Subject: Spot welding robot for our body lines

Hello,

We build welding lines for car plants. We want a floor-standing six-axis spot welding robot of our own, with a hollow wrist, and would build about 600 a year. Gun cables that hang outside the arm catch on the car bodies and stop the line.

It must carry 210 kg, with the wrist centre reaching 2,654 mm from the base axis. The wrist has to hold 1,337 N m about each of its first two axes and 720 N m about the last. We need top speeds of at least 90 deg/s on the three main axes and 115 deg/s on the wrist, repeating to 0.2 mm. The base axis turns 180 degrees each way; the wrist axes turn 180, 110 and 180 each way.

Guns bolt to a face to ISO 9409-1-125-6-M10. Three weld cores and a motor cable of 11 mm, a signal cable of 7 mm and two water hoses of 12 mm run to the gun, inside the forearm and wrist. The stretch that twists wears out, so it must be replaceable on its own.

The base stands on our floor plate of 1,100 x 800 mm. The robot may weigh 1,250 kg. Our controller has its own cabinet and supplies 200 V three-phase, 7 kVA. The halls are at 0 to 40 °C, with dust, splashes and weld spatter, so we need IP54.

If the power fails, the arm must hold its pose and still know it after a long weekend. If the control fails, the base axis must be caught from full speed with full load, without breaking the main structure.

The works cost, without controller, should stay under €32,000. Our works is a foundry with a machine shop. It can't finish gear teeth after hardening, and it can't heat-treat large castings; both would have to go outside.

Regards,
Line Equipment Purchasing

## Design

**What 210 kg means at each joint**

The wrist rating puts the load's centre 1,337 / (210 × 9.81) = 0.65 m from J5. With a forearm of 1,170 mm, the load alone asks 210 × 9.81 × 1.82 = 3,750 N m of J3. The arm's own weight brings that to about 4,900 (estimate). At J2, with the lower arm 80 degrees forward, load and weight ask about 11,600 N m (estimate).

The reach fixes the lengths: 300 out to J2, 1,185 to J3, then 1,170 along and 200 across to the wrist centre. At 80 degrees forward that is 300 + 1,167 + 1,187 = 2,654 mm.

**Choosing the layout**

| Question | Chosen | Rejected, and why |
|---|---|---|
| Carrying J2's weight | Gas spring inside the lower arm | Counterweight: 8,600 N m at 0.6 m needs 1,460 kg, over the whole mass limit. Motor alone: 11,600 / (255 × 0.85) = 54 N m, over one and a half times the 35 N m motor |
| Gun lines | Through hollow J4 and J6 | J5 and J6 shafts nested through J4 would fill the bore that the lines need |
| J5 motor | Across the forearm, with a belt | On the J5 axis it would stand out beside the wrist |
| J1 end stop | Sliding dog | A fixed block as thick as the dog stops the striker (25 + 16) / 280 rad = 8 degrees early, short of 180 |
| Main links | Castings | Weldments need cutting, fitting and welding 600 times a year; the works has its own foundry |

The lower arm stands on one side of the turret, and the wrist on one side of the forearm. The lines can then be reached from the open side.

**Two motor sizes for six axes**

J1 to J3 take a 5.5 kW motor of 35 N m, J4 to J6 a 2.5 kW one of 7.96 N m. Two sizes instead of six serve the price. Cycloidal reducers suit the repeatability, and their main bearings also carry the links. Rated torque is motor × ratio × 0.85.

| Axis | Ratio | Asked, N m | Rated, N m | Top speed, deg/s |
|---|---|---|---|---|
| J1 | 178 | inertia only | 5,280 | 115 |
| J2 | 255 | up to 4,500 forward, 7,300 thrown back | 7,590 | 94 |
| J3 | 210 | 4,900 | 6,250 | 113 |
| J4, J5 | 210 | 1,337 | 1,420 | 130 |
| J6 | 120 | 720 | 810 | 205 |

J2 has a higher ratio than J3 because of the pose with both arms thrown back. At 210 it would give 6,250 N m there, 1,050 too few, and could pause only on its brake. Both ratios leave little speed in hand: at 94 deg/s J2's motor turns at 3,995 rpm of 4,000, and at 113 deg/s J3's at 3,955. J1's reducer allows 7,840 N m in speeding up. On about 3,400 kg m² that gives 132 deg/s².

The spring's push rises from 28 to 40 kN over its stroke of 240 mm. At 80 degrees forward it has used 216 mm and gives about 38.5 kN. Its lever about J2 is 223 mm there, so it takes 8,600 N m and leaves 3,000 for the motor. Nearer upright the spring gives less, so the motor's worst forward pose is near 45 degrees, with about 4,500 N m (estimate).

J4's bearings have room too. The load tilts them with 210 × 9.81 × 1.55 = 3,190 N m, before the forearm's weight; they bear 8,800. J2's case sits on 24 M12 screws at a radius of 162. At 55 kN each and a friction of 0.15 they hold 32 kN m, against a peak of 12.25 from the motor and up to 18.4 from the brake.

**Iron below, aluminium above**

A kilogram at the wrist costs J2 up to 9.81 × 2.35 = 23 N m. Elbow, forearm and wrist are therefore A356, although they must go out for T6. The weight of base, turret and lower arm costs the motors less, so the price decides for ductile iron. Halfway up, the lower arm is a box of about 320 × 230 with 12 mm walls. It is weakest at its root, where the box opens for the balancer: an estimated 145 MPa against the iron's yield of 310. Fatigue governs there, still to be worked out and tested.

| Pieces | Material | Process |
|---|---|---|
| Base, turret, lower arm | ductile iron | sand cast, seats milled, holes drilled in jigs |
| Elbow, forearm, wrist body | aluminium A356 | sand cast, T6 outside, milled |
| Six spur gears | 16MnCr5 | hobbed, case-hardened, bore ground, flanks honed outside |
| Cable tubes, tool flange | C45 | turned; the tubes' seal tracks hardened and ground |
| Balancer pins, stop rod | 42CrMo4 | turned |
| Covers, panels, brackets | mild steel S235 | laser-cut, some bent |
| J1 striker, dog, crush tubes | S355 | flame-cut or sawn |
| J1 cable guard | PA6 | sawn tube |

The castings carry 3 mm of stock on milled faces. Sheet pieces need no press tools, which suits 600 a year. Only six gears need their teeth finished outside, because the rest of the gearing comes with bought reducers. These are made to our sizes, so they are not shelf items.

**A way for the gun's lines**

The seven lines lie as one in the middle and six round it at a radius of 13. With their sleeve they are 44 across. The J4 tube has a bore of 76, and the J6 liner and tool flange 62. The pack lies loose. J4 and J6 together can twist it 420 degrees over 1.9 m, counting 0.5 m of tail to the gun, or 220 degrees a metre, so we specify lines made for 360.

The cables enter at the back of the base and the water at its side, and all climb through the J1 tube. A sleeved harness carries those for J3 to J6 and the gun in loops past J2 and J3. Behind J4 the gun's lines are parted at a plate with three plugs and two hose unions, so the twisting length changes alone. J1 twists the lines behind it too, 180 degrees each way over about 0.7 m; they must be made for that, and tested. The water enters through its own plate, outside the sealed connector box.

Motor cables of J1 to J3 have 16 mm² cores. Bundled at 40 °C they bear 54 A, against a rated 42.

**Stopping and holding**

Every motor has a spring-applied brake. J2's holds 72 × 255 = 18,400 N m at the joint. Two lithium cells keep the encoder counts.

A J1 runaway carries ½ × 3,400 × 2.01² = 6.9 kJ. The striker pushes the dog along a rod until, at 181 degrees, it meets a steel crush tube. The tube should fold at about 120 kN over 60 mm and take 7.2 kJ. A motor that still pushes with 7,840 N m adds 7,840 × 0.06 / 0.28 = 1,680 J, and the dog's friction takes only some 1,400, so nothing is in hand. Before release the tubes must be made longer, by a margin to be worked out, and crashed with the motor driving; that costs room at their lugs. At 120 kN the load would also tilt J5's bearings with 210 × 3.3 × 0.65 × 120,000 × 0.28 / 3,400 = 4,450 N m, against the 2,900 they bear, and overload those of J2 to J4 and J6, so the tubes must fold more softly too. J2 and J3 have polyurethane buffers one degree past their limits.

**Building and servicing it**

1. Fit the cable tube and J1 reducer to the base, then the turret and J1 motor.
2. Bolt the J2 reducer to the lower arm, hang both on the turret, and drive the carrier's screws from the motor's side.
3. Fit the J2 motor, then the balancer and its pins.
4. Mount the elbow with its drives, then forearm, J5 reducer, wrist, J6 motor, and J5 motor and belt.
5. Fit the J1 stop, harness, panels, seals and covers.

Pilots centre each reducer and dowels only clock it. Pins or ticks set the zeros after a change. The cells sit under the front lid, and an earth screw under a hatch.

**Check against the brief**

| Target | Verdict |
|---|---|
| 210 kg | Met on J3 (4,900 of 6,250 N m), J6 (720 of 810) and J2 forward (4,500 of 7,590); not shown on J4 and J5 (see the wrist), nor on J2 with both arms thrown back: 35 × 255 × 0.85 = 7,590 N m against an estimated 7,300, to be measured |
| Reach 2,654 mm | Met |
| Wrist 1,337 / 1,337 / 720 N m | Met on the last: 810. Not shown on the first two: 1,420 each, of which the wrist's own weight takes about 70 (estimate). To be measured; if short, J4 and J5 need a higher ratio, which their speed allows |
| 90 and 115 deg/s | Met as top speeds: 94 and 130 at the slowest axes; the controller lowers them with heavy loads far out |
| Base ±180; wrist ±180, ±110, ±180 | Met: ±180; ±210, ±125, ±210 |
| 0.2 mm | To be tested |
| Tool face | Met: six M10 on 125, recess 80, pin holes 10 |
| Lines inside, twisting part separate | Met, though forearm and wrist are open on one side; the harness loops outside the lower arm, so its clearance from the car bodies must be checked for the buyer's line; pack life to be tested |
| 1,100 × 800 plate | Met: 959 × 710 over lid and sockets |
| 1,250 kg | Met: 1,100 kg |
| 200 V, 7 kVA | Voltage met; J1 alone can peak at 7,840 × 2.01 W = 15.8 kW, so the power of a welding cycle must be worked out, limited by the controller and tested |
| IP54, 0 to 40 °C | To be tested, with weld spatter on sleeves and seals |
| Holds pose, keeps count | Holding met by the brakes, by least on J4 and J5: 12 × 210 = 2,520 N m against 1,407; cell life to be tested |
| J1 caught at full speed | Missed: the crush tubes must be longer and softer, then tested; the crush tube is changed afterwards |
| 600 a year | Processes chosen for it; capacity to be tested |
| €32,000 | Not costed; two motor sizes, iron lower links and tool-free sheet parts serve it |

These weak spots remain; the first two must be settled before release:

- With both arms thrown back, J2's rated torque is only 4% over the estimated 7,300 N m, and at 0 °C the gas pushes 7% less than at 20, which costs about 250. So the pull on J2 must be measured on a loaded arm, and the spring made stronger if it is too high. The reducer's maker must confirm the ratio, and that it bears the brake's stop: up to 18,400 N m, against the 12,250 it is rated for in speeding up. The same must be confirmed for J1 (12,800 against 7,840), J3 (15,100 against 12,250) and J6 (1,440 against 1,225).
- The J2 and J3 buffers are for slow contact. From full speed the controller must brake first, and after a hard hit buffer, lug and reducer need inspection. If the control fails, so does that braking, and the arm could break its stop and strike someone: a separate safety-rated monitor, to be agreed with the buyer, must cut the motors and drop the brakes in time, which costs speed near the limits; how far J2 and J3 then run on is to be worked out.
- The belt's pull limits the J5 input bearings to an estimated 6,800 hours at rated speed. The buyer's duty must show if that is enough; if not, they must be larger.
- Some short casting edges must be filed by hand before painting.

The model below has neither the monitor nor the longer, softer crush tubes yet.

design.py (build123d, millimetres) builds the pieces and their assembly, and ends with product, the parts list, where each made piece names the folder of its shop programs. Its other words: bodies: what moves as one, the first standing still; joins: how the copies of a body hold; joints: a tree, each at 0 in the pose drawn; stops: copies that meet at the end of a range; loops: pins that close a linkage; couples: gears, screws, belts and cables; followers: pushed along until they touch; cables: drawn only; order: each copy with the way it comes from, and how far; show: about six seconds of the product at work; stands: false if it is held, hung or bolted down; mounted: what a wall, door or bench holds; pushed: stays until it is moved on; bends: pressed aside as the other moves; yearly: how many are made in a year; spec: the ratings, loads, sizes and flows of such a product; drives: what moves each axis; tools: tool points with their payload. Part 1 of 5:

FILE: design.py
"""Six-axis spot welding robot with a hollow wrist: 210 kg payload, 2654 mm reach."""

import functools
import itertools
import math
from typing import NamedTuple

from build123d import *


# ---------------------------------------------------------------- Axes
REACH, MOST_FORWARD, MOST_BACK = 2654, 80, 60  # to the wrist centre, with J2 at its forward limit; the limits of J2
SHOULDER_OUT, SHOULDER_UP = 300, 635  # J1 to J2
ARM_LENGTH = 1185  # J2 to J3
ELBOW_RISE = 200  # J3 to J4
FOREARM_LENGTH = round(math.sqrt((REACH - SHOULDER_OUT - ARM_LENGTH * math.sin(math.radians(MOST_FORWARD))) ** 2 - ELBOW_RISE**2))  # J3 to J5, along J4
WRIST_LENGTH = 273  # J5 to the tool face
LEAN = 22  # the lower arm leans back, the forearm is level
MOST_DOWN, MOST_UP = 146.5, 150  # the forearm from level: down with J2 at its forward limit, up with J2 upright
J3_LIMITS = (LEAN + MOST_FORWARD - MOST_DOWN, LEAN + MOST_UP)  # of the joint itself, from the pose as drawn

X, Y, Z = Vector(1, 0, 0), Vector(0, 1, 0), Vector(0, 0, 1)
GROUND = Location()
SHOULDER_AT = Pos(-SHOULDER_OUT, 0, SHOULDER_UP)
ARM = SHOULDER_AT * Rot(0, LEAN, 0)
ELBOW = Pos((ARM * Pos(0, 0, ARM_LENGTH)).position)
FOREARM = ELBOW * Pos(0, 0, ELBOW_RISE)
WRIST = FOREARM * Pos(-FOREARM_LENGTH, 0, 0)

# ---------------------------------------------------------------- Shop standards
STOCK = 3  # on cast faces that are milled
LEAD = 0.8  # lead-in chamfer of seats, spigots and open holes
EDGE = 0.4  # chamfer of the cut edges of pieces that are too large to tumble
RIM_EDGE = 1.5  # chamfer where a milled face runs out into the cast skin, which lies within 0.8
PLAY = 0.04  # comes off a spigot's diameter
SQUEEZE = 0.23  # of an O-ring's cord, in a groove 1.35 cords wide
PITCH = {3: 0.5, 4: 0.7, 5: 0.8, 6: 1, 8: 1.25, 10: 1.5, 12: 1.75, 16: 2, 20: 2.5, 24: 3}
CLEARANCE = {3: 3.4, 4: 4.5, 5: 5.5, 6: 6.6, 8: 9, 10: 11, 12: 13.5, 16: 17.5}
HEAD = {3: (5.5, 2.5), 4: (7, 3), 5: (8.5, 4), 6: (10, 5), 8: (13, 6), 10: (16, 8), 12: (18, 10), 16: (24, 14)}  # ISO 4762: across, key
HEAVY_WASHER = {10: (25, 4), 12: (30, 6)}  # DIN 7349: across, thick
BUFFER, BUFFER_STUD = (50, 20), (10, 20)  # of polyurethane: across, high; its stud's thread and length
TICK = (12, 0.6, 0.3)  # of a zero mark: long, wide, deep
THIN, SHEET, PLATE, STOUT = 2, 3, 5, 8
OVERRUN = 1  # J1, J2 and J3 meet their stops so many degrees past their limits


# ---------------------------------------------------------------- Places
def at(x, y, z, way=Z, spin=0):
    """A place whose z points along way."""
    return Location(Plane((x, y, z), x_dir=Y if abs(way.X) > 0.9 else X - way * way.X, z_dir=way)) * Rot(0, 0, spin)


def polar(r, angle):
    return r * math.cos(math.radians(angle)), r * math.sin(math.radians(angle))


def circle(r, count, start=0):
    return [polar(r, start + 360 * k / count) for k in range(count)]


def groups(r, count, step, start, number=3):
    """Groups of holes, evenly round."""
    return [polar(r, start + 360 * g / number + step * (k - (count - 1) / 2)) for g in range(number) for k in range(count)]


def grid(xs, ys):
    return [(x, y) for x in xs for y in ys]


def on(place, spots, z=0):
    return [place * Pos(x, y, z) for x, y in spots]


def side(y):
    """The plane across Y in which outlines are given as (x, z); its z points to the near side."""
    return at(0, y, 0, -Y)


# ---------------------------------------------------------------- Sketches and features
def outline(corners):
    """A face from corners (x, y) or (x, y, radius)."""
    edges, ends = [], []
    for k, corner in enumerate(corners):
        before, here, after = (Vector(*c[:2]) for c in (corners[k - 1], corner, corners[(k + 1) % len(corners)]))
        if len(corner) < 3 or not corner[2]:
            ends.append((here, here))
            continue
        a, b = (before - here).normalized(), (after - here).normalized()
        half = math.radians(a.get_angle(b)) / 2
        run = corner[2] / math.tan(half)
        ends.append((here + a * run, here + b * run))
        edges.append(Edge.make_three_point_arc(ends[-1][0], here + (a + b).normalized() * corner[2] * (1 / math.sin(half) - 1), ends[-1][1]))
    edges += [Edge.make_line(p[1], q[0]) for p, q in zip(ends, ends[1:] + ends[:1]) if (p[1] - q[0]).length > 1e-6]
    face = Face(Wire(edges))
    return face if face.normal_at().Z > 0 else -face


def oblong(x0, x1, y0, y1, r=0):
    return [(x0, y0, r), (x1, y0, r), (x1, y1, r), (x0, y1, r)]


def grown(corners, by):
    """An oblong, wider by so much all round."""
    (x0, y0, r), _, (x1, y1, _), _ = corners
    return oblong(x0 - by, x1 + by, y0 - by, y1 + by, r + by)


def slab(sketch, z0, z1, place=GROUND, edge=(0, 0)):
    """An outline extruded from z0 to z1, with its lower and upper edges rounded."""
    face = sketch if isinstance(sketch, Face) else outline(sketch)
    solid = Solid.extrude(face.moved(Pos(0, 0, z0)), (0, 0, z1 - z0))
    for radius, end in zip(edge, (0, -1)):
        if radius:
            solid = solid.fillet(radius, solid.faces().filter_by(Plane.XY).sort_by(Axis.Z)[end].edges())
    return solid.moved(place)


def turned(profile, place=GROUND):
    """A profile of (r, z) corners revolved about z."""
    return Solid.revolve(outline(profile).moved(Location(Plane.XZ)), 360, Axis.Z).moved(place)


def rod(d, z0, z1, place=GROUND, edge=0, bore=0):
    return turned([(bore / 2, z0), (d / 2, z0), (d / 2, z1, edge), (bore / 2, z1)], place)


def cut(*tools):
    add(list(tools), mode=Mode.SUBTRACT)


class Bore(NamedTuple):
    """A drilled hole, into the work against its place's z: tapped, reamed or with a flat floor."""

    place: Location
    d: float
    depth: float
    tap: float = 0
    thread: float = 0
    pitch: float = 0
    flat: bool = False
    ream: bool = False
    above: float = 0  # how far the work may stand over the place
    lead: bool = False

    def solid(self):
        r, point = self.d / 2, 0 if self.flat else 0.3 * self.d
        outer = self.tap / 2 or r
        mouth = [(outer + LEAD, self.above), (outer, self.above - LEAD)] if self.lead else [(outer, self.above)]
        thread = [(outer, -self.thread), (r, -self.thread)] if self.tap else []
        return turned([(0, self.above), *mouth, *thread, (r, -self.depth), (0, -self.depth - point)], self.place)


def tapped(places, m, thread, pitch=0, **how):
    step = pitch or PITCH[m]
    return [Bore(p, round(m - step + 0.01, 1), thread + 2 * step, m, thread, pitch, **how) for p in places]


def drilled(places, d, depth, **how):
    return [Bore(p, d, depth, **how) for p in places]


class Seat(NamedTuple):
    """A milled round: its floor lies at its place, open or as cast inside inner; its wall is length high, with a lead-in at mouth."""

    place: Location
    d: float
    length: float
    inner: float = 0
    mouth: float = 0

    def solid(self, stock=0):
        r, top = self.d / 2 - stock, self.length + stock
        wall = [(r, self.mouth - LEAD), (r + LEAD, self.mouth), (r + LEAD, self.mouth + 0.1), (r, self.mouth + 0.1)] if self.mouth and not stock else []
        floor = [(0, 0), (self.inner / 2, 0), (self.inner / 2, stock)] if stock and 0 < self.inner / 2 < r - 5 else [(0, stock)]
        return turned([*floor, (r, stock), *wall, (r, top), (0, top)], self.place)


class Land(NamedTuple):
    """A milled flat about its place, cleared to height."""

    place: Location
    length: float
    width: float
    height: float = STOCK + 1

    def solid(self, stock=0):
        x, y = self.length / 2 - stock, self.width / 2 - stock
        return slab(oblong(-x, x, -y, y, 12 - stock), stock, self.height + stock, self.place)


class Groove(NamedTuple):
    """A milled groove, sunk below its place; its middle runs round the oblong path."""

    place: Location
    path: list
    width: float
    depth: float

    def solid(self):
        return slab(grown(self.path, self.width / 2), -self.depth, 1, self.place) - slab(grown(self.path, -self.width / 2), -self.depth - 1, 2, self.place)


class Gutter(NamedTuple):
    """A milled ring groove, a V of 90 degrees, sunk below its place."""

    place: Location
    r: float
    depth: float

    def solid(self):
        return turned([(self.r - self.depth - 1, 1), (self.r, -self.depth), (self.r + self.depth + 1, 1)], self.place)

    def flank(self, point):
        """The middle of its outer flank, on the side where the point lies."""
        x, y, _ = Plane(self.place).to_local_coords(point)
        return (self.place * Pos(Vector(x, y).normalized() * (self.r + self.depth / 2) - Z * self.depth / 2)).position


def machine(seats, bores):
    """Cuts a casting's milled faces and its holes."""
    for seat in seats:
        cut(seat.solid())
    cut(*(bore.solid() for bore in bores))


def break_rim(piece, place):
    """Chamfers the outline of the milled face that lies at the place."""
    plane = Plane(place)
    level = [face for face in piece.faces().filter_by(plane) if abs(plane.to_local_coords(face.center()).Z) < 0.01]
    chamfer(max(level, key=lambda face: face.area).outer_wire().edges(), RIM_EDGE)


# ---------------------------------------------------------------- Sculpted bodies
def cross_section(x, y0, y1, z0, z1, n):
    """The outline across X at x. n: 2 an ellipse, 3 full, 5 nearly square."""
    pull, edges = (8 * 2 ** (-1 / n) - 4) / 3, []
    quarter = [(1, 0), (1, pull), (pull, 1), (0, 1)]
    for _ in range(4):
        edges.append(Edge.make_bezier(*[(x, (y0 + y1 + (y1 - y0) * u) / 2, (z0 + z1 + (z1 - z0) * v) / 2) for u, v in quarter]))
        quarter = [(-v, u) for u, v in quarter]
    return Wire(edges)


def even(rows, count):
    """Rows at even steps, on curves that pass through the given ones and never overshoot them."""
    steps = [b[0] - a[0] for a, b in zip(rows, rows[1:])]
    rates = [[(v - u) / h for u, v in zip(a, b)] for a, b, h in zip(rows, rows[1:], steps)]
    slopes = [rates[0], *([2 * p * q / (p + q) if p * q > 0 else 0 for p, q in zip(a, b)] for a, b in zip(rates, rates[1:])), rates[-1]]
    for i in range(count):
        s, k = i * sum(steps) / (count - 1), 0
        while k < len(steps) - 1 and s > steps[k]:
            s, k = s - steps[k], k + 1
        t, h = s / steps[k], steps[k]
        yield [(1 + 2 * t) * (1 - t) ** 2 * a + t * (1 - t) ** 2 * h * p + t * t * (3 - 2 * t) * b + t * t * (t - 1) * h * q for a, b, p, q in zip(rows[k], rows[k + 1], slopes[k], slopes[k + 1])]


def lofted(rows, wall=0, plane=Plane.XY, count=16):
    """A smooth solid along X through rows (x, y0, y1, z0, z1, n); with wall, the room inside it."""
    if wall:
        near = [(rows[max(k - 1, 0)], rows[min(k + 1, len(rows) - 1)]) for k in range(len(rows))]
        rows = [(r[0], *(r[i] + wall * math.hypot(1, (b[i] - a[i]) / (b[0] - a[0])) * (1 if i % 2 else -1) for i in range(1, 5)), r[5]) for r, (a, b) in zip(rows, near)]
    return Solid.make_loft([plane * cross_section(*row) for row in even(rows, count)])


class Fold(NamedTuple):
    """Bent sheet: its thickness, its middle line across the bends, and the plane of that line."""

    t: float
    path: list
    place: Location = GROUND

    @property
    def radius(self):
        return self.t if self.t < 3 else 1.2 * self.t

    def solid(self, z0, z1):
        points = [Vector(*p) for p in self.path]
        ways = [(b - a).normalized() for a, b in zip(points, points[1:])]
        faces = {1: [], -1: []}
        for point, a, b in zip(points, ways[:1] + ways, ways + ways[-1:]):
            out, turn = Z.cross(a + b) * (self.t / 2 / (1 + a.dot(b))), round(a.cross(b).Z, 6)
            for hand, corners in faces.items():
                corners.append((*tuple(point + out * hand)[:2], turn and self.radius + self.t * (turn * hand < 0)))
        return slab(faces[1] + faces[-1][::-1], z0, z1, self.place)


# ================================================================ Bought drives: sizes
class Motor(NamedTuple):
    """AC servo motor. Its flange face lies at z = 0, the shaft points to +z, the sockets to +y."""

    name: str
    bought: str
    square: float
    pilot: float
    pcd: float
    screw: tuple  # thread, length
    flange: float
    length: float  # flange face to the end of the brake housing
    cap: tuple  # encoder cap: across, high
    shaft: tuple  # across, long
    key: tuple  # DIN 6885: wide, proud of the shaft
    draw: int  # thread in the shaft's end
    bearing: tuple  # bore, outside, width
    plug: float
    box: tuple  # the two ends of the power socket's box
    torque: float  # rated, N m
    grams: tuple  # in the order of MOTOR_PARTS

    @property
    def holes(self):
        return circle(self.pcd / 2, 4, 45)

    @property
    def cord(self):
        """Of the O-ring round its pilot."""
        return 2 if self.square > 100 else 1.5


LARGE = Motor("Large motor", "AC servo motor 5.5 kW 200 V 42 A, 1500 rpm rated and 4000 at most, 180 flange, short shaft, with 24 V brake of 72 N m and absolute encoder",
              180, 114.3, 200, (12, 35), 20, 229, (124, 36), (35, 60), (10, 3), 12, (40, 80, 18), 58, (-160, -100), 35, (11200, 10600, 5600, 270, 190, 2000, 260, 340, 10))
SMALL = Motor("Small motor", "AC servo motor 2.5 kW 200 V 16 A, 3000 rpm rated and 5000 at most, 100 flange, with 24 V brake of 12 N m and absolute encoder",
              100, 95, 115, (8, 22), 12, 146, (86, 34), (22, 45), (6, 2.5), 8, (25, 47, 12), 28, (-100, -40), 7.96, (2700, 2000, 1400, 54, 42, 900, 70, 150, 7))
PILOT_LENGTH = 4  # of a motor


class Reducer(NamedTuple):
    """Two-stage cycloidal reducer. Its carrier face lies at z = 0; depths count from there, toward -z."""

    name: str
    kind: str
    flange: tuple  # case flange: across, depth of its front, depth of its seat
    body: float  # the case's pilot
    width: float
    face: float  # the carrier's pilot
    nose: tuple  # case ahead of the flange: across, depth of its front, bore for the seal
    case_holes: list
    case_screw: int
    out_holes: dict  # thread: spots
    main: tuple  # main bearings: bore, outside, width, depth of the first
    crank: tuple  # radius of the three cranks, angle of the first, journal, spur gear
    sun: tuple  # bearings of the input: bore, outside, width
    tube: float  # the cable tube that passes; 0 if solid
    face_ring: float  # bore of the O-ring in the carrier's face; 0 if it has none
    ratio: float
    most: float  # N m that it bears in speeding up
    tilt: float  # N m that its main bearings bear
    grams: tuple  # in the order of REDUCER_PARTS; shorter if it lacks the last of them
    dowels: tuple  # across, long, the spot in the case's flange, the spot in the carrier's face
    zero: tuple = ()  # the spot in the case's flange that takes a zeroing pin, as thick as the dowels
    back_seal: float = 0  # width of the lip seals that shut its back, where no motor does

    @property
    def bought(self):
        return f"{self.kind} cycloidal reducer {self.ratio}:1, {self.most} N m in speeding up, with angular contact main bearings for {self.tilt} N m of tilt"

    @property
    def end(self):
        """The depth at which the second main bearing ends."""
        return self.width - 2 - self.back_seal

    @property
    def room(self):
        """The depths between which the discs run."""
        return self.main[3] + self.main[2], self.end - self.main[2]

    @property
    def cord(self):
        """Of the O-ring on the case's pilot."""
        return 3 if self.body > 200 else 2


TOOL_PCD = 125  # ISO 9409-1-125-6-M10
J1_SCREW_ANGLES = (122, 107, 92, 36, 19, -11, -29, -47, -65, -83, -101, -130, -146, -162)  # gaps under the motor and the shoulder
J1_RV = Reducer("J1 reducer", "hollow", (456, 27, 93), 380, 125, 350, (392, 10, 372), circle(212, 16, 11.25), 16,
                {16: [polar(146, a) for a in J1_SCREW_ANGLES]}, (316, 360, 20, 30), (113, 4, 30, 80), (125, 145, 10), 110, 260, 75, 7840, 20000,
                (27000, 36000, 8200, 880, 1800, 1000, 130, 5000, 160, 90), (10, 24, polar(212, 202.5), polar(146, 160)), polar(212, 22.5))
J2_RV = Reducer("Shoulder reducer", "solid", (350, 58, 86), 284, 130, 256, (284, 8, 274), circle(162, 24, 7.5), 12,
                {16: groups(110, 4, 13.5, 0, 4)}, (210, 270, 24, 38), (62, 30, 30, 84), (50, 0, 0), 0, 134, 256, 12250, 15000,
                (13400, 23500, 4700, 1000, 1900, 1400, 90, 800), (10, 24, polar(158, 90), polar(84, 0)), polar(158, 210))
ARM_RV = Reducer("Arm reducer", "solid", (350, 58, 86), 284, 130, 256, (284, 8, 274), circle(162, 24, 7.5), 12,
                 {12: groups(110, 8, 10, 90), 16: groups(84, 2, 20, 90)}, (226, 266, 20, 32), (62, 30, 30, 84), (50, 0, 0), 0, 134, 210, 12250, 11000,
                 (14000, 25000, 5600, 1100, 1200, 720, 90, 630), (10, 24, polar(158, 180), polar(110, 270)), polar(158, 0))
J4_RV = Reducer("J4 reducer", "hollow", (292, 7, 99), 236, 108, 216, (0, 7, 245), circle(132, 16), 10,
                {12: circle(66, 12, 15)}, (190, 222, 16, 28), (76, 30, 20, 50), (100, 116, 8), 85, 0, 75, 2940, 8800,
                (16000, 11000, 2400, 310, 600, 360, 100, 1800, 78, 46), (6, 16, polar(132, 191.25), polar(94, 0)))
J5_RV = Reducer("J5 reducer", "sealed and greased", (222, 22, 40), 184, 78, 160, (184, 7, 174), circle(102, 16, 11.25), 8,
                {10: circle(63, 12, 15)}, (146, 172, 11, 21), (39, 30, 18, 52), (22, 44, 12), 0, 80, 105, 3060, 2900,
                (3300, 5700, 1100, 190, 290, 150, 37, 250, 41, 33, 35, 6), (6, 16, polar(102, 90), polar(72, 0)), polar(102, 180), 7)
J6_RV = Reducer("J6 reducer", "hollow", (218, 8, 56), 178, 64, 174, (0, 8, 182), circle(98.5, 12, 15), 8,
                {8: [polar(TOOL_PCD / 2, a + b) for a in (50, 70, 110, 130) for b in (0, 180)]}, (148, 168, 9, 18), (59, 0, 12, 28), (85, 99, 7), 70, 0, 40, 1225, 1800,
                (4500, 3500, 640, 58, 160, 87, 13, 950, 48, 28), (6, 16, polar(98.5, 180), polar(70, 15)))
# The axes are zeroed with the lower arm upright and the forearm and wrist level: J1, J2, J3 and J5 by a pin through the case's flange, J4 and J6 by ticks
TICKS = {J4_RV.name: 180, J6_RV.name: 0}  # the angle of the tick on the case
JACK_HOLES = {J4_RV.name: (8, circle(132, 2, 101.25)), J6_RV.name: (5, groups(98.5, 2, 30, 135, 2))}  # in the case's flange, for drawing it off its seat: across, spots
J5_PORTS = circle(28, 2, 60)  # grease ways through the carrier's face
J5_INPUT_SEAL = 40  # outside, DIN 3760; it sits behind the bearing 60/22 that takes the belt's pull
BEARING_SHOULDER, BEARING_RELIEF = 2, 0.5  # a shoulder holds an input bearing by one ring, and stands so far off the other
SPIGOT = 5  # a link's skirt goes so far over a carrier
# A pilot centres each case and carrier; the dowel is pressed into the link and only clocks it, in a radial slot that is ground to its width
DOWEL_FLOAT = 0.75  # along the slot, each way


class Stage(NamedTuple):
    """The spur stage ahead of a hollow reducer. Depths count from the motor's flange face, along its shaft."""

    module: float
    wheel: int
    pinion: int
    width: float
    flange: float  # the centre sleeve's flange, to which the wheel is screwed
    pcd: float
    screw: tuple  # thread, length
    motor: Motor
    rv: Reducer

    @property
    def distance(self):
        return self.module * (self.wheel + self.pinion) / 2

    @property
    def holes(self):
        return circle(self.pcd / 2, 6)

    @property
    def grip(self):
        return self.screw[1] - int(1.4 * self.screw[0])


J1_STAGE = Stage(2.5, 96, 40, 25, 184, 160, (8, 25), LARGE, J1_RV)
J4_STAGE = Stage(2, 84, 30, 20, 144, 124, (6, 20), SMALL, J4_RV)
J6_STAGE = Stage(2, 66, 22, 16, 116, 101, (5, 16), SMALL, J6_RV)

# Where the drives sit, each in the frame of the link that holds it
BASE_TOP = 182
BASE_RIM = at(0, 0, BASE_TOP)
J1_AT = at(0, 0, BASE_TOP + J1_RV.flange[2])
J1_MOTOR_ANGLE, J1_MOTOR_UP = 64, 375
J1_MOTOR_AT = at(*polar(J1_STAGE.distance, J1_MOTOR_ANGLE), J1_MOTOR_UP, -Z, 270 - J1_MOTOR_ANGLE)
# The J2 reducer is turned round, so that its carrier's screws are driven from the motor's side and not under the arm's hood
ROOT_INNER = -9  # the lower arm's face toward the turret
J2_FACE, J3_FACE = ROOT_INNER + J2_RV.flange[2], -163
J2_WALL, ARM_RV_FLOOR, MOTOR_BACK = 30, 134, 166  # from the carrier's face: to the J2 motor's flange, to the floor of the J2 and J3 cases' seats, to the J3 motor's flange
J2_SEAT = at(0, J2_FACE, 0, Y)
J2_AT = SHOULDER_AT * J2_SEAT
J3_AT = at(0, J3_FACE, 0, -Y)
J2_MOTOR_AT = at(-SHOULDER_OUT, J2_FACE + J2_WALL, SHOULDER_UP, -Y, -90)
J3_MOTOR_AT = J3_AT * Pos(0, 0, -MOTOR_BACK) * Rot(0, 0, -90)
J4_FACE, J4_MOTOR_X = -337, -150
J4_AT = at(J4_FACE, 0, ELBOW_RISE, -X)
J4_MOTOR_AT = at(J4_MOTOR_X, J4_STAGE.distance, ELBOW_RISE, -X, -90)
J5_FACE = 92
J5_AT = at(-FOREARM_LENGTH, J5_FACE, 0, -Y)
J5_MOTOR_X, J5_MOTOR_Y, J5_MOTOR_Z = -753, 140, -92
J5_MOTOR_AT = at(J5_MOTOR_X, J5_MOTOR_Y, J5_MOTOR_Z, Y, 90)
TOOL_FLANGE_THICK = 16
J6_AT = at(TOOL_FLANGE_THICK - WRIST_LENGTH, 0, 0, -X)
J6_MOTOR_X, J6_MOTOR_ANGLE = -124, 215
J6_MOTOR_AT = at(J6_MOTOR_X, *polar(J6_STAGE.distance, J6_MOTOR_ANGLE), -X, 360 - J6_MOTOR_ANGLE)
SEAL_WIDTH, PLUG_SUNK = 10, 2
TUBE_SEAL = {110: 130, 85: 105, 70: 85}  # DIN 3760 lip seals on the cable tubes: bore, outside


def case_seats(rv, place, floor, inner=0, wall=0):
    """The faces that take a reducer's case: the flange's seat (sunk by wall), and the pilot bore down to the depth floor."""
    across, _, seat = rv.flange
    sunk = Seat(place * Pos(0, 0, -seat), across + 4, wall + STOCK + 1, rv.body - 8) if wall else Seat(place * Pos(0, 0, -seat), across + 40, STOCK + 1, rv.body - 8)
    return [sunk, Seat(place * Pos(0, 0, -floor), rv.body, floor - seat + STOCK + 1, inner, floor - seat)]


def dowel_bores(rv, places):
    return drilled(places, rv.dowels[0], rv.dowels[1] / 2 + 2, ream=True)


def case_bores(rv, place, thread, through=0, which=()):
    """For the screws, the dowel and, where the link is drilled through, the zeroing pin. Some holes go through, for the screws of the mill's fixture."""
    seat = place * Pos(0, 0, -rv.flange[2])
    bores = [bore._replace(depth=through) if k in which else bore for k, bore in enumerate(tapped(on(seat, rv.case_holes), rv.case_screw, thread))]
    return bores + dowel_bores(rv, on(seat, [rv.dowels[2]])) + (drilled(on(seat, [rv.zero]), CLEARANCE[rv.dowels[0]], through) if through else [])


def carrier_dowel_bores(rv, place, zero=None):
    """In the link on a carrier: for the dowel, and for the tip of the zeroing pin in the face at the depth zero."""
    places = on(place, [rv.dowels[3]]) + (on(place, [rv.zero], -zero) if zero else [])
    return dowel_bores(rv, [p * Rot(180, 0, 0) for p in places])


def carrier_seat(rv, place, inner=0):
    """The skirt that centres a link on a carrier."""
    return Seat(place * Rot(180, 0, 0), rv.face, SPIGOT + STOCK + 1, inner, SPIGOT)


def carrier_bores(rv, place, grip, above=0):
    return [b for m, spots in rv.out_holes.items() for b in drilled(on(place, spots, grip), CLEARANCE[m], grip + 1, above=above)]


def ring_seat(face, d, cord):
    """The recess at the mouth of a bore, in which a flange squeezes the O-ring round its spigot."""
    depth = (1 - SQUEEZE) * cord
    return Seat(face * Pos(0, 0, -depth), d + 2.7 * cord, depth + STOCK + 1, d - 8)


def motor_seats(motor, place, pocket, depth, pad, clear=STOCK + 1):
    """A motor's pad, its O-ring's recess, its pilot bore, and the pocket of its pinion."""
    face = place * Rot(180, 0, 0)
    pilot = PILOT_LENGTH + 2
    return [Seat(face, pad, clear, motor.pilot - 8), ring_seat(face, motor.pilot, motor.cord), Seat(face * Pos(0, 0, -pilot), motor.pilot, pilot + STOCK + 1, pocket - 8),
            Seat(face * Pos(0, 0, -depth), pocket, depth - pilot + STOCK)]


def coaxial_seats(motor_at, wall):
    """The pilot bore of a J2 or J3 motor goes through the wall, so that it is cut in line with the reducer's."""
    return [Seat(motor_at * Pos(0, 0, 1), LARGE.pilot, wall + STOCK, LARGE.pilot), ring_seat(motor_at * Rot(180, 0, 0), LARGE.pilot, LARGE.cord)]


def motor_bores(motor, place):
    """Blind, since grease lies behind them."""
    m, length = motor.screw
    return tapped(on(place * Rot(180, 0, 0), motor.holes), m, length - motor.flange + 2 * PITCH[m])


def seal_seats(rv, place, through):
    """The seat of a cable tube's lip seal, sunk below place, and the tube's way through the wall behind it."""
    depth = SEAL_WIDTH + 1
    return [Seat(place * Pos(0, 0, -depth), TUBE_SEAL[rv.tube], depth + STOCK + 1, rv.tube - 4, depth), Seat(place * Pos(0, 0, -through), rv.tube + 4, through, rv.tube + 4)]


def plug_bores(places, depth, sunk=PLUG_SUNK):
    """Grease ports: a spot face, a way in, and an M10 x 1 thread; the taper of thread and plug is left out."""
    faces = [Bore(p * Pos(0, 0, sunk), 18, sunk, flat=True, above=1) for p in places if sunk]
    return faces + [b for p in places for b in (Bore(p, 9, 13, 10, 10, 1, above=0 if sunk else 3), Bore(p, 6.8, depth))]


def buffer_bores(places):
    return tapped(places, BUFFER_STUD[0], BUFFER_STUD[1] + 3)


def cross_bore(mouth, end):
    """A slanted way from a grease room to the end of a port."""
    way = Vector(mouth) - Vector(end)
    return Bore(at(*mouth, way.normalized()), 6, way.length, above=6)

# ================================================================ Base
FOOT_R, FOOT_HALF, FOOT_UNDER, FOOT_TOP = 402, 355, 4, 25
PAD_TOP = 40
PAD = [(203, 336, 14), (338, 210, 14), (262, 110), (125, 235)]
QUARTERS = [(1, 1), (1, -1), (-1, 1), (-1, -1)]
ANCHORS = [(x * i, y * j) for i, j in QUARTERS for x, y in ((262, 222), (208, 304))]  # M20 floor anchors
JACKS = [(218 * i, 262 * j) for i, j in QUARTERS]
FLOOR_PINS = [(256 * i, 263 * j) for i, j in QUARTERS]
BASE_R, BASE_FLARE, BASE_KNEE, BASE_WALL = 241, 296, 128, 13
WELL_FLOOR = 130  # under the J1 reducer
FRONT_BOX = (-460, 148, 170)  # front, half width, top
FRONT_OPENING = oblong(-432, -313, -108, 76, 12)
LID_SEAT, LID_SCREWS = at(0, 0, FRONT_BOX[2] + 2), grid((-445, -300), (-122, 90))
LID_PAD = oblong(-455, -288, -133, 133, 6)  # milled; the lid lands on it, and its gasket lies in the groove
LID_GROOVE = Groove(LID_SEAT, grown(FRONT_OPENING, 8), 8, 2.7)
BOX_FLOOR, BOARD_POSTS = 18, 30
BOARD_AT = at(-372, -16, BOX_FLOOR + BOARD_POSTS, Z, 90)
DRAIN_AT, DRAIN_THREAD = at(-425, FRONT_BOX[1], BOX_FLOOR + 4, Y), (12, 1.5, 10)  # lets the front box breathe and drain at its floor: across, pitch, long
GROMMET_AT, GROMMET_D = at(-290, -16, 64, -X), 30
BOARD_HOLES = grid((-44, 44), (-29, 29))
REAR_BOX = (335, 460, 185, 302, 161)  # step, rear, half width of the neck, half width, top
HATCH_AT = at(398, -238, REAR_BOX[4])
HATCH_SCREWS = grid((-40, 40), (-44, 44))
PANEL_AT = at(REAR_BOX[1], 0, 84, X)
PANEL_SCREWS = grid((-258, -129, 0, 129, 258), (-54, 54))
PANEL_OPENING, HATCH_OPENING = oblong(-252, 252, -43, 43, 6), oblong(-30, 30, -34, 34, 10)
TRANSIT_AT, TRANSIT = at(326, 0, 68, X), (140, 30, 30)  # the block that grips the lines and seals the rear box: half width, half height, thick
# The gun's flow and return go through a plate on the bell's far side, away from the sockets. It draws out with its hoses, and a leak shows at its slot
WATER_AT, WATER_PORTS, WATER_SCREWS = at(45, 305, 78, Y, 180), grid((22, -22), (0,)), grid((-49, 49), (-32, 32))
WATER_PLATE, WATER_WINDOW = oblong(-59, 59, -42, 42, 6), oblong(-42, 42, -22, 22, 8)
# The J1 stop: the striker pushes a dog along a rod until, just past 180 degrees, it meets a crush tube on either lug
STRIKER_R, STRIKER_THICK, STRIKER_BAR, STRIKER_STEM = 280, 60, (125, 25), (25, 76)  # bar and stem: half width, high
STOP_AT, STOP_ROD, STOP_BORE, ROD_SEAT = side(0) * Pos(300, 196), 40, 40.5, 16  # the rod goes through the far lug, and so deep into the near one
DOG, DOG_SOLE, DOG_GAP = (60, 90, 32), 31, 1  # wide, high, thick; its sole lies so far under the rod, and so far over the milled track that keeps it upright
DOG_TRAVEL = round(STRIKER_STEM[0] + DOG[2] / 2 + (STRIKER_R + STRIKER_THICK / 2) * math.radians(OVERRUN))
CRUSH_TUBE = (48, 42, 84)  # across, bore, long
LUG_INNER = DOG_TRAVEL + DOG[2] / 2 + CRUSH_TUBE[2]
STOP_LUG = [(-44, -38), (46, -38), (33, -14), (33, 29, 14), (-30, 29, 14), (-30, -14)]
DOG_TRACK = STOP_AT * Pos(0, -DOG_SOLE - DOG_GAP) * Rot(-90, 0, 90)
ROD_LOCK = STOP_AT * at(STOP_LUG[2][0], 0, -(LUG_INNER + REAR_BOX[2]) / 2, X)
EYE_HOLE = at(366, -122, REAR_BOX[4])  # for a lifting eye
EARTH_AT = at(240, -REAR_BOX[2], 128, -Y)
INNER_EARTH_AT = at(HATCH_AT.position.X, HATCH_AT.position.Y, BOX_FLOOR)
J1_TUBE_AT, J1_TUBE_SCREWS = at(0, 0, WELL_FLOOR), circle(65, 4, 45)
RIM_HOLES = drilled(on(at(0, 0, FOOT_TOP), grid((-60, -20, 20, 60), (-338, 338))), 8, FOOT_TOP, lead=True)
BASE_PLUG = at(*polar(BASE_R, 268), 160, (Vector(*polar(1, 268)) + Z * 0.36).normalized())  # slants down, under the reducer


@functools.cache
def base_casting():
    front, half, top = FRONT_BOX
    step, rear, neck, wide, high = REAR_BOX
    w = BASE_WALL
    bell = turned([(0, FOOT_UNDER + 2), (BASE_FLARE + 16, FOOT_UNDER + 2), (BASE_FLARE + 16, FOOT_TOP), (BASE_FLARE - 2, FOOT_TOP, 20), (BASE_R, BASE_KNEE, 60), (BASE_R, BASE_TOP + STOCK), (0, BASE_TOP + STOCK)])
    with BuildPart() as base:
        with BuildSketch(Plane.XY.offset(FOOT_UNDER)) as foot:
            Circle(FOOT_R)
            Rectangle(2 * FOOT_R, 2 * FOOT_HALF, mode=Mode.INTERSECT)
            fillet(foot.vertices(), 30)
        extrude(amount=FOOT_TOP - FOOT_UNDER)
        fillet(base.edges().group_by(Axis.Z)[-1], 7)
        add(bell)
        add(slab(oblong(front, -180, -half, half, 12), FOOT_UNDER, top, edge=(0, 5)))
        fillet([e for e in base.edges(Select.NEW) if e.center().Z > FOOT_UNDER + 0.1], 12)
        add(slab([(140, -neck), (step, -neck, 16), (step, -wide, 10), (rear, -wide, 10), (rear, wide, 10), (step, wide, 10), (step, neck, 16), (140, neck)], FOOT_UNDER, high, edge=(0, 5)))
        fillet([e for e in base.edges(Select.NEW) if e.center().Z > FOOT_UNDER + 0.1], 10)
        add(slab(LID_PAD, -6, STOCK, LID_SEAT))
        add(slab(oblong(-62, 62, -56, 45, 8), -80, 0, WATER_AT, (0, 2)))
        for i, j in QUARTERS:
            add(slab([(c[0] * i, c[1] * j, *c[2:]) for c in PAD], -STOCK, PAD_TOP, edge=(0, 5)))
        # The rooms for the harness
        cut(turned([(0, -10), (BASE_FLARE - 22, -10), (BASE_FLARE - 22, FOOT_TOP + 10, 20), (BASE_R - w, WELL_FLOOR - 14, 12), (0, WELL_FLOOR - 14)]))
        cut(slab(oblong(front + w, -190, w - half, half - w, 10), BOX_FLOOR, top - 18) - bell, slab(FRONT_OPENING, top - 20, top + 9))
        add(rod(52, -20, 0, GROMMET_AT, 3))
        cut(rod(GROMMET_D, -50, 1, GROMMET_AT))
        cut(slab(oblong(step + w, rear - w, w - wide, wide - w, 10), BOX_FLOOR, high - 18), slab(oblong(150, step + w + 20, w - neck, neck - w, 10), BOX_FLOOR + 1, high - 24) - bell)
        cut(slab(oblong(-132, 132, 26, 104, 20), 170, 300, at(0, 0, 0, X)), slab(WATER_WINDOW, -100, 1, WATER_AT))
        cut(slab(PANEL_OPENING, -w - 2, 1, PANEL_AT), slab(HATCH_OPENING, -20, 1, HATCH_AT))
        # The wall that shuts the rear box off, with a stepped window for the transit block
        x, y, thick = TRANSIT
        add(slab(oblong(-neck + 4, neck - 4, -56, 76), -w, 0, TRANSIT_AT))
        add(slab(oblong(-x - w, x + w, -56, y + w, 6), -thick - 6, -1, TRANSIT_AT))
        cut(slab(oblong(-x, x, -y, y, 15), -thick, 1, TRANSIT_AT), slab(oblong(4 - x, x - 4, 4 - y, y - 4, 11), -thick - 30, 0, TRANSIT_AT))
        add(rod(44, -42, -10, EYE_HOLE))
        add([slab(STOP_LUG, LUG_INNER, neck, STOP_AT), slab(STOP_LUG, -neck, -LUG_INNER, STOP_AT)])
        add(slab(oblong(-DOG_TRAVEL - 20, DOG_TRAVEL + 20, -DOG[0] / 2, DOG[0] / 2, 6), -6, STOCK, DOG_TRACK))
        add([rod(16, -BOARD_POSTS - 2, 0, p) for p in on(BOARD_AT, BOARD_HOLES)])
    return base.part


BASE_SEATS = [
    *(Land(at(238 * i, 224 * j, 0, -Z), 250, 250) for i, j in QUARTERS),
    *case_seats(J1_RV, J1_AT, J1_AT.position.Z - WELL_FLOOR, 90),
    Seat(J1_TUBE_AT * Pos(0, 0, -20), J1_RV.tube, 20 + STOCK + 1, J1_RV.tube),
    ring_seat(J1_TUBE_AT, J1_RV.tube, 2),
    Land(LID_SEAT * Pos(-372, 0) * Rot(0, 0, 90), 290, 190),
    Land(DOG_TRACK, 2 * DOG_TRAVEL + 64, DOG[0] + 20),
]
BASE_BORES = [
    *case_bores(J1_RV, J1_AT, 28),
    *drilled(on(at(0, 0, PAD_TOP), ANCHORS), 24, PAD_TOP + 1, lead=True),
    *drilled(on(at(0, 0, PAD_TOP), FLOOR_PINS), 16, PAD_TOP + 1, ream=True, lead=True),
    *tapped(on(at(0, 0, PAD_TOP), JACKS), 24, PAD_TOP + 6, lead=True),
    *tapped(on(LID_SEAT, LID_SCREWS), 6, 11),
    *tapped(on(HATCH_AT, HATCH_SCREWS), 5, 13),
    *tapped(on(PANEL_AT, PANEL_SCREWS), 6, 15),
    *tapped(on(BOARD_AT, BOARD_HOLES), 3, 8),
    *drilled([STOP_AT * Rot(180, 0, 0) * Pos(0, 0, REAR_BOX[2])], STOP_BORE, REAR_BOX[2] + LUG_INNER + ROD_SEAT + 1, lead=True),
    *tapped([ROD_LOCK], 12, 18),
    *tapped(on(WATER_AT, WATER_SCREWS), 6, 14),
    *(bore._replace(depth=30) for bore in tapped([DRAIN_AT], DRAIN_THREAD[0], BASE_WALL + 3, DRAIN_THREAD[1])),
    *tapped(on(J1_TUBE_AT, J1_TUBE_SCREWS), 5, 8.5),
    *tapped([EYE_HOLE], 20, 26, lead=True),
    *tapped([EARTH_AT, INNER_EARTH_AT], 8, 17),
    *RIM_HOLES,
    *plug_bores([BASE_PLUG], 60, 0),
]


def make_base():
    with BuildPart() as base:
        add(base_casting())
        machine(BASE_SEATS, [*BASE_BORES, LID_GROOVE])
        break_rim(base, BASE_RIM)
    return base.part


# ================================================================ Turret
DECK_UNDER, DECK_TOP, BOLT_SEAT = 300, 336, 355
DECK = [(-300, 140, 20), (-300, -235, 20), (-215, -255, 60), (-185, -305, 10), (125, -305, 20), (150, -235, 80), (262, -130, 60), (262, 130, 120), (120, 268, 80), (-60, 235, 100), (-130, 160, 40)]
LUGS_X, LUG_FACE, LUG_UP = (-160, 91), -335, 324  # for the transport frame
SHOULDER_FACE = -3
SHOULDER_AXIS = at(-SHOULDER_OUT, 0, SHOULDER_UP, Vector(-0.06, 1, -0.12).normalized())  # the housing droops toward the motor
SHOULDER = [(0, -40), (201, -40), (201, 70, 300), (180, 186, 36), (0, 186)]
PEDESTAL = [(-478, 580), (-497, 525, 30), (-497, 472, 20), (-432, 380, 30), (-300, DECK_UNDER + 1, 20), (-90, DECK_UNDER + 1), (-90, BOLT_SEAT), (-102, 376, 30), (-102, 560)]
CRADLE = [(-448, 405, 8), (-432, 381, 30), (-300, DECK_UNDER + 2, 20), (-156, DECK_UNDER + 2), (-156, BOLT_SEAT), (-182, 364, 40), (-235, 410, 60), (-330, 424, 80), (-432, 424, 12)]
PIN_X, PIN_Z, PIN_D = -372, 416, 50
BALANCER_Y, EYE_WIDTH = -165, 60
PIN_FACE = -240
PIN_AT = at(PIN_X, PIN_FACE, PIN_Z, -Y)
PIN_LENGTH, CAP_D, CAP_SUNK = 134, 66, 8
LOWER_PIN_AT = PIN_AT * Pos(0, 0, -CAP_SUNK)
PIN_LOCK = at(PIN_X - 50, -116, PIN_Z, -X)
GUARD_X = (200, 216)
GUARD = [(-118, DECK_TOP - 5), (38, DECK_TOP - 5), (38, 604, 20), (-30, 604, 90), (-118, 500, 200)]
GUARD_WINDOW = [(-98, 430, 8), (-28, 430, 16), (-4, 586, 10), (-42, 568, 60), (-98, 498, 120)]
SLEEVE_BORE, SLEEVE_SCREWS = 146, [at(*polar(73, a), BOLT_SEAT + 13, Vector(*polar(1, a))) for a in (-4, 206, 300)]
WHEEL_ROOM = 343
J1_SEAL_AT = at(0, 0, WHEEL_ROOM, -Z)
STRIKER_AT = at(-STRIKER_R, 0, DECK_UNDER, -Z)
STRIKER_SCREWS = grid((0,), (-100, -60, 60, 100))
POST_AT = at(82, -274, 2 * LUG_UP - DECK_UNDER)
POST_SCREWS = grid((-9, 9), (0,))
J2_BUFFER = at(-472, SHOULDER_FACE, 512, -Y)
J2_WELL = J2_MOTOR_AT * Rot(180, 0, 0)  # the J2 motor stands in a well
J2_RECESS = 40  # depth of the floor over the heads of the case's screws
# The arm meets a buffer one degree past each limit of J2: its front wall the one in the cradle's nose, a lug the one behind the housing
FORWARD_FACE, BACK_FACE = at(-228, -58, 97, Vector(7, 0, 8).normalized()), Rot(0, -MOST_BACK - OVERRUN, 0) * at(234, 25, 0)
J2_STOPS = [SHOULDER_AT * Rot(0, lean, 0) * face * Pos(0, 0, -BUFFER[1]) for lean, face in ((-MOST_FORWARD - OVERRUN, FORWARD_FACE), (MOST_BACK + OVERRUN, BACK_FACE))]
J1_VENT = at(*polar(102, 132), BOLT_SEAT + STOCK)
DECK_HOLES = tapped(on(at(0, 0, DECK_TOP), [(-160, -226), (-70, -280), (20, -280), (176, -150), (238, -70), (238, 70), (-70, 206), (-20, 226)]), 8, DECK_TOP - DECK_UNDER + 3, lead=True)  # for the user's fittings


@functools.cache
def turret_casting():
    face, inner, outer = J1_AT.position.Z, BALANCER_Y + EYE_WIDTH / 2 + 2, BALANCER_Y - EYE_WIDTH / 2 - 2
    with BuildPart() as turret:
        add(slab(DECK, DECK_UNDER, DECK_TOP, edge=(4, 7)))
        add(turned([(0, face - SPIGOT - STOCK), (188, face - SPIGOT - STOCK), (190, DECK_UNDER - 1, 22), (216, DECK_UNDER + 1), (212, DECK_TOP - 2), (180, DECK_TOP + 4, 20), (166, BOLT_SEAT + STOCK), (SLEEVE_BORE / 2, BOLT_SEAT + STOCK), (SLEEVE_BORE / 2, J1_MOTOR_UP + STOCK), (0, J1_MOTOR_UP + STOCK)]))
        add([slab(oblong(x - 30, x + 30, DECK_UNDER + 1, 2 * LUG_UP - DECK_UNDER, 8), 255, -LUG_FACE, side(0), (0, 4)) for x in LUGS_X])
        fillet(turret.edges(Select.NEW), 10)
        add(slab(oblong(-88, 88, -88, 88, 20), -STOCK, 45, J1_MOTOR_AT))
        add(rod(136, 40, 93, J1_MOTOR_AT, 12))
        # Shoulder housing on its pedestal
        add(turned(SHOULDER, SHOULDER_AXIS) & slab(oblong(-600, 0, 300, 900), -300, -SHOULDER_FACE, side(0)))
        add(slab(PEDESTAL, -155, -SHOULDER_FACE - 2, side(0), (12, 0)))
        add(slab([(-22, -22, 14), (70, -60), (70, 70), (-26, 24, 14)], -50, 1, J2_BUFFER, (0, 3)))
        add(slab([(-110, 0), (32, 0, 4), (32, -30, 10), (-8, -54, 20), (-110, -90)], -28, 28, J2_STOPS[1] * Rot(90, 0, 0)))
        cut(turned([(0, -SPIGOT - STOCK), (J2_RV.nose[0] / 2 - STOCK, -SPIGOT - STOCK), (J2_RV.nose[0] / 2 - STOCK, -J2_RECESS), (J2_RV.flange[0] / 2 + 4, -J2_RECESS, 5), (J2_RV.flange[0] / 2 + 4, -90), (0, -90)], J2_AT))
        cut(turned([(0, STOCK), (142, STOCK, 8), (146, 110), (0, 110)], J2_WELL))
        cut(rod(LARGE.pilot - 2 * STOCK, -J2_WALL - 10, STOCK + 1, J2_WELL))
        # Cradle and fork of the balancer's pin
        add(slab(CRADLE, -10, 96, side(0)))
        add(slab([(2, BOLT_SEAT), (-30, BOLT_SEAT), (-7, 370, 24), (2, 402)], -240, -106, at(0, 0, 0, X)))
        cut(rod(254, face - 10, WHEEL_ROOM), rod(110, -STOCK - 1, 81, J1_MOTOR_AT, 4))
        cut(slab(oblong(-50, 50, -39, 42, 4), 0, 40, J2_STOPS[0]))
        add(turned([(0, -34), (12, -34), (BUFFER[0] / 2 + 2, -4), (BUFFER[0] / 2 + 2, 0), (0, 0)], J2_STOPS[0]))
        add(slab([(-420, 356, 6), (-412, 335, 10), (-300, DECK_UNDER + 3), (-260, DECK_UNDER + 3), (-260, DECK_TOP - 1), (-330, 352, 20)], 90, 232, side(0), (0, 4)))
        for y0, y1, d in ((-98, inner, 100), (outer, PIN_FACE, 110)):
            add(rod(d, -y0, -y1, at(PIN_X, 0, PIN_Z, -Y, -90), 3))
            add(slab([(PIN_X - 40, 345), (-300, DECK_TOP - 4), (-190, DECK_TOP - 4), (PIN_X + 30, PIN_Z + 36), (PIN_X - 40, PIN_Z)], 2 - y0 - 10 * (d < 110), -y1 - 6, side(0), (0, 4)))
        # Guard of the harness behind the J1 axis
        add(slab(GUARD, *GUARD_X, at(0, 0, 0, X), (4, 4)))
        cut(slab(GUARD_WINDOW, GUARD_X[0] - 1, GUARD_X[1] + 1, at(0, 0, 0, X)))
        # Pedestal and cradle are cored from the far side
        cut(slab([(-445, 440, 10), (-415, 392, 20), (-298, 334, 20), (-200, 345, 30), (-150, 450, 8), (-300, 405, 200)], -170, -20, side(0)))
        cut(slab([(-481, 525, 8), (-481, 476, 15), (-430, 410), (-300, 380), (-230, 338, 30), (-124, 346, 24), (-124, 540, 8)], -190, -56, side(0)) - rod(364, 0, 200, at(-SHOULDER_OUT, 0, SHOULDER_UP, Y)))
        cut(slab([(-376, 376, 6), (-297, 335, 20), (-200, 346, 14), (-250, 392, 40), (-330, 405, 60), (-376, 405, 10)], -24, 80, side(0)))
    return turret.part


def skirt_seats(rv, seat, depth, inner=0):
    """The recess in which the nose of the J2 or J3 reducer runs, and the seat of its carrier."""
    return [Seat(seat * Pos(0, 0, -SPIGOT) * Rot(180, 0, 0), rv.nose[0] + 4, depth, rv.face - 8), carrier_seat(rv, seat, inner)]

TURRET_SEATS = [
    Seat(J1_AT * Pos(0, 0, -SPIGOT) * Rot(180, 0, 0), 386, STOCK + 1, J1_RV.face - 8),
    carrier_seat(J1_RV, J1_AT, 250),
    *seal_seats(J1_RV, J1_SEAL_AT, 40),
    Land(J1_MOTOR_AT * Rot(180, 0, 0), 186, 186),
    *motor_seats(LARGE, J1_MOTOR_AT, 110, 81, 0)[1:3],
    *skirt_seats(J2_RV, J2_AT, J2_RECESS - SPIGOT + 1, LARGE.pilot - 8),
    Seat(J2_WELL, 262, STOCK + 1, LARGE.pilot - 8),
    *coaxial_seats(J2_MOTOR_AT, J2_WALL),
    Seat(LOWER_PIN_AT, CAP_D + 1, CAP_SUNK + 1),
]
J1_SCREW_HOLES = carrier_bores(J1_RV, J1_AT, BOLT_SEAT - J1_AT.position.Z, 24)
TURRET_BORES = [
    *(Bore(p, 26, 1, flat=True, above=24) for p in on(at(0, 0, BOLT_SEAT + 1), J1_RV.out_holes[16])),
    *J1_SCREW_HOLES,
    *carrier_dowel_bores(J1_RV, J1_AT),
    *drilled(on(at(0, 0, DECK_TOP), [J1_RV.zero]), J1_RV.dowels[0], DECK_TOP - DECK_UNDER + 6, ream=True, above=2),
    *motor_bores(LARGE, J1_MOTOR_AT),
    *carrier_bores(J2_RV, J2_AT, J2_WALL),
    *carrier_dowel_bores(J2_RV, J2_AT, J2_RECESS),
    *buffer_bores(J2_STOPS),
    *motor_bores(LARGE, J2_MOTOR_AT),
    *tapped([at(x, LUG_FACE, LUG_UP, -Y) for x in LUGS_X], 20, 32, lead=True),
    *tapped([J2_BUFFER * Pos(0, 0, 1)], 20, 30, lead=True),
    *tapped(on(STRIKER_AT, STRIKER_SCREWS), 12, 22),
    *tapped(on(POST_AT, POST_SCREWS), 8, 16),
    *tapped(SLEEVE_SCREWS, 5, 9, above=1),
    *tapped([PIN_LOCK], 12, 30, above=1),
    *tapped(on(PIN_AT, [polar(45, 22), polar(45, -22)]), 6, 10, lead=True),
    *tapped([at(*polar(142, -115), BOLT_SEAT + STOCK)], 12, 18, lead=True),  # for a lifting eye
    *plug_bores([J1_VENT], 17, 0),
    *DECK_HOLES,
]
PIN_BORE = Bore(LOWER_PIN_AT, PIN_D, PIN_LENGTH + 1, flat=True, lead=True)


def make_turret():
    with BuildPart() as turret:
        add(turret_casting())
        machine(TURRET_SEATS, [*TURRET_BORES, PIN_BORE])
    return turret.part


# ================================================================ Lower arm: origin on J2, z along it
ARM_PLANE = Plane((0, 0, 0), x_dir=Z, z_dir=Y)
ARM_ROWS = [  # z, front, rear, outer, inner, fullness
    (-45, -290, 202, -282, -10, 5), (130, -290, 201, -282, -10, 5), (205, -282, 199, -282, -13, 4.8), (290, -230, 196, -282, -24, 4.4), (440, -176, 190, -282, -42, 4.2),
    (580, -140, 183, -282, -54, 4.2), (670, -138, 177, -282, -70, 4.2), (735, -146, 171, -282, -120, 4.2), (800, -146, 165, -282, -153, 4.2), (900, -132, 161, -282, -156, 4.2),
    (1018, -134, 160, -281, -154, 4.2), (1100, -157, 165, -260, -146, 4.2), (ARM_LENGTH, -175, 175, -222, -140, 4.2), (ARM_LENGTH + 80, -148, 150, -210, -142, 4.2)]
ARM_WALL, ARM_OUTER = 12, -282
ROOT_FACE, ROOT_POCKET = -92, -74
ROOT_CUT = [(-340, 200), (-284, 146, 40), (-204, 76, 50), (-160, -30), (165, -30), (204, 40), (240, 40), (240, -200), (-340, -200)]
HOOD_CUT = [(-340, 184), (-235, 160, 300), (-22, 63, 900), (250, -30), (250, -200), (-340, -200)]
# Haunches inside the hood: its front and rear walls thicken toward the root block and run into it in curves
ROOT_TOP, ARCH_ROOT = 160, 25  # of the block; the radius with which the rear wall's arch runs into the disc
HAUNCH_PLAN = [(-300, 0), (-300, -260), (-280, -260), (-254, ROOT_FACE, 20), (173, ROOT_FACE, 14), (196, -220), (196, 0)]
HAUNCH_SIDE = [(-300, -200), (-300, 290), (-240, ROOT_TOP, 25), (168, ROOT_TOP, 25), (196, 330), (196, -200)]
DISC_D, BOSS_D, BOSS_INNER, BOSS_FACE = 360, 338, -122, -205
CARRIER_GRIP = 40
COVER = [(-252, 140, 10), (-184, 78, 50), (-163, -5, 200), (-146, -92, 130), (0, -184, 150), (146, -92, 130), (160, 140, 14)]
COVER_SCREWS = [(-206, 122), (-146, -30), (14, -149), (130, -72)]
COVER_PLUGS = [(-106, 86), (31, -117)]
TRUNNION = (22, 620)  # x and z of the balancer's upper pin
TRUNNION_D, TRUNNION_FACE, TRUNNION_SUNK, TRUNNION_DEPTH = 40, -88, 36, 142
TRUNNION_AT = at(TRUNNION[0], TRUNNION_FACE, TRUNNION[1], Y)
TRUNNION_SCREWS = circle(31, 3, 90)
ARM_WINDOW = oblong(-72, 12, 146, 224, 16)
ARM_PAD_FACE = ARM_OUTER - 3
UPPER_PAD, LOWER_PAD = [(10, 726), (-4, 836)], [(4, 316), (88, 316)]
SPARE_PADS = [[(-77, 439), (-13, 439)], [(31, 90), (95, 90)]]
TOP_LUG, MID_LUG = (194, ARM_LENGTH + 119), (192, 722)
J3_SEAT = at(0, J3_FACE, ARM_LENGTH, -Y)
PLUG_BOSS = (26, 6)  # stands through the cover: across, high
J2_PLUGS = on(side(ROOT_FACE - 1), COVER_PLUGS, PLUG_BOSS[1])
RIM_PAD = side(ROOT_FACE + 6) * Rot(0, 0, 202) * Pos(DISC_D / 2, 0)
J2_DRAINS = on(side(ROOT_POCKET), [polar(96, a) for a in (-30, -90, -150)])  # behind the cover
J3_PLUG = at(42, J3_FACE - CARRIER_GRIP + PLUG_SUNK, ARM_LENGTH + 28, -Y)
# The J3 stop: a lug under the elbow's drum has a buffer on each flank, which meets a striker on the arm's boss just past its limit
J3_BUFFER_R, J3_BUFFER_Y, J3_BUFFER_ANGLE = 202, -126, 22  # their faces stand so far to each side of straight down
J3_BUFFER_HANDS = (1, -1)  # the way each looks along x: for the lower limit, for the upper
J3_STRIKER_SECTION = [(160, -196), (224, -162, 20), (224, -105, 22), (179, -105, 4), (179, BOSS_INNER, 5), (160, BOSS_INNER)]  # r, y: clear of the J3 case's screws and the elbow's barrel
J3_STRIKER_SIDE, J3_STRIKER_ROOT = [(0, -140), (0, -232), (22, -232), (104, -140)], 5  # x counts back from its face; the radius at the face's root


def pad_outline(spots, margin):
    xs, zs = zip(*spots)
    return oblong(min(xs) - margin, max(xs) + margin, min(zs) - margin, max(zs) + margin, 5)
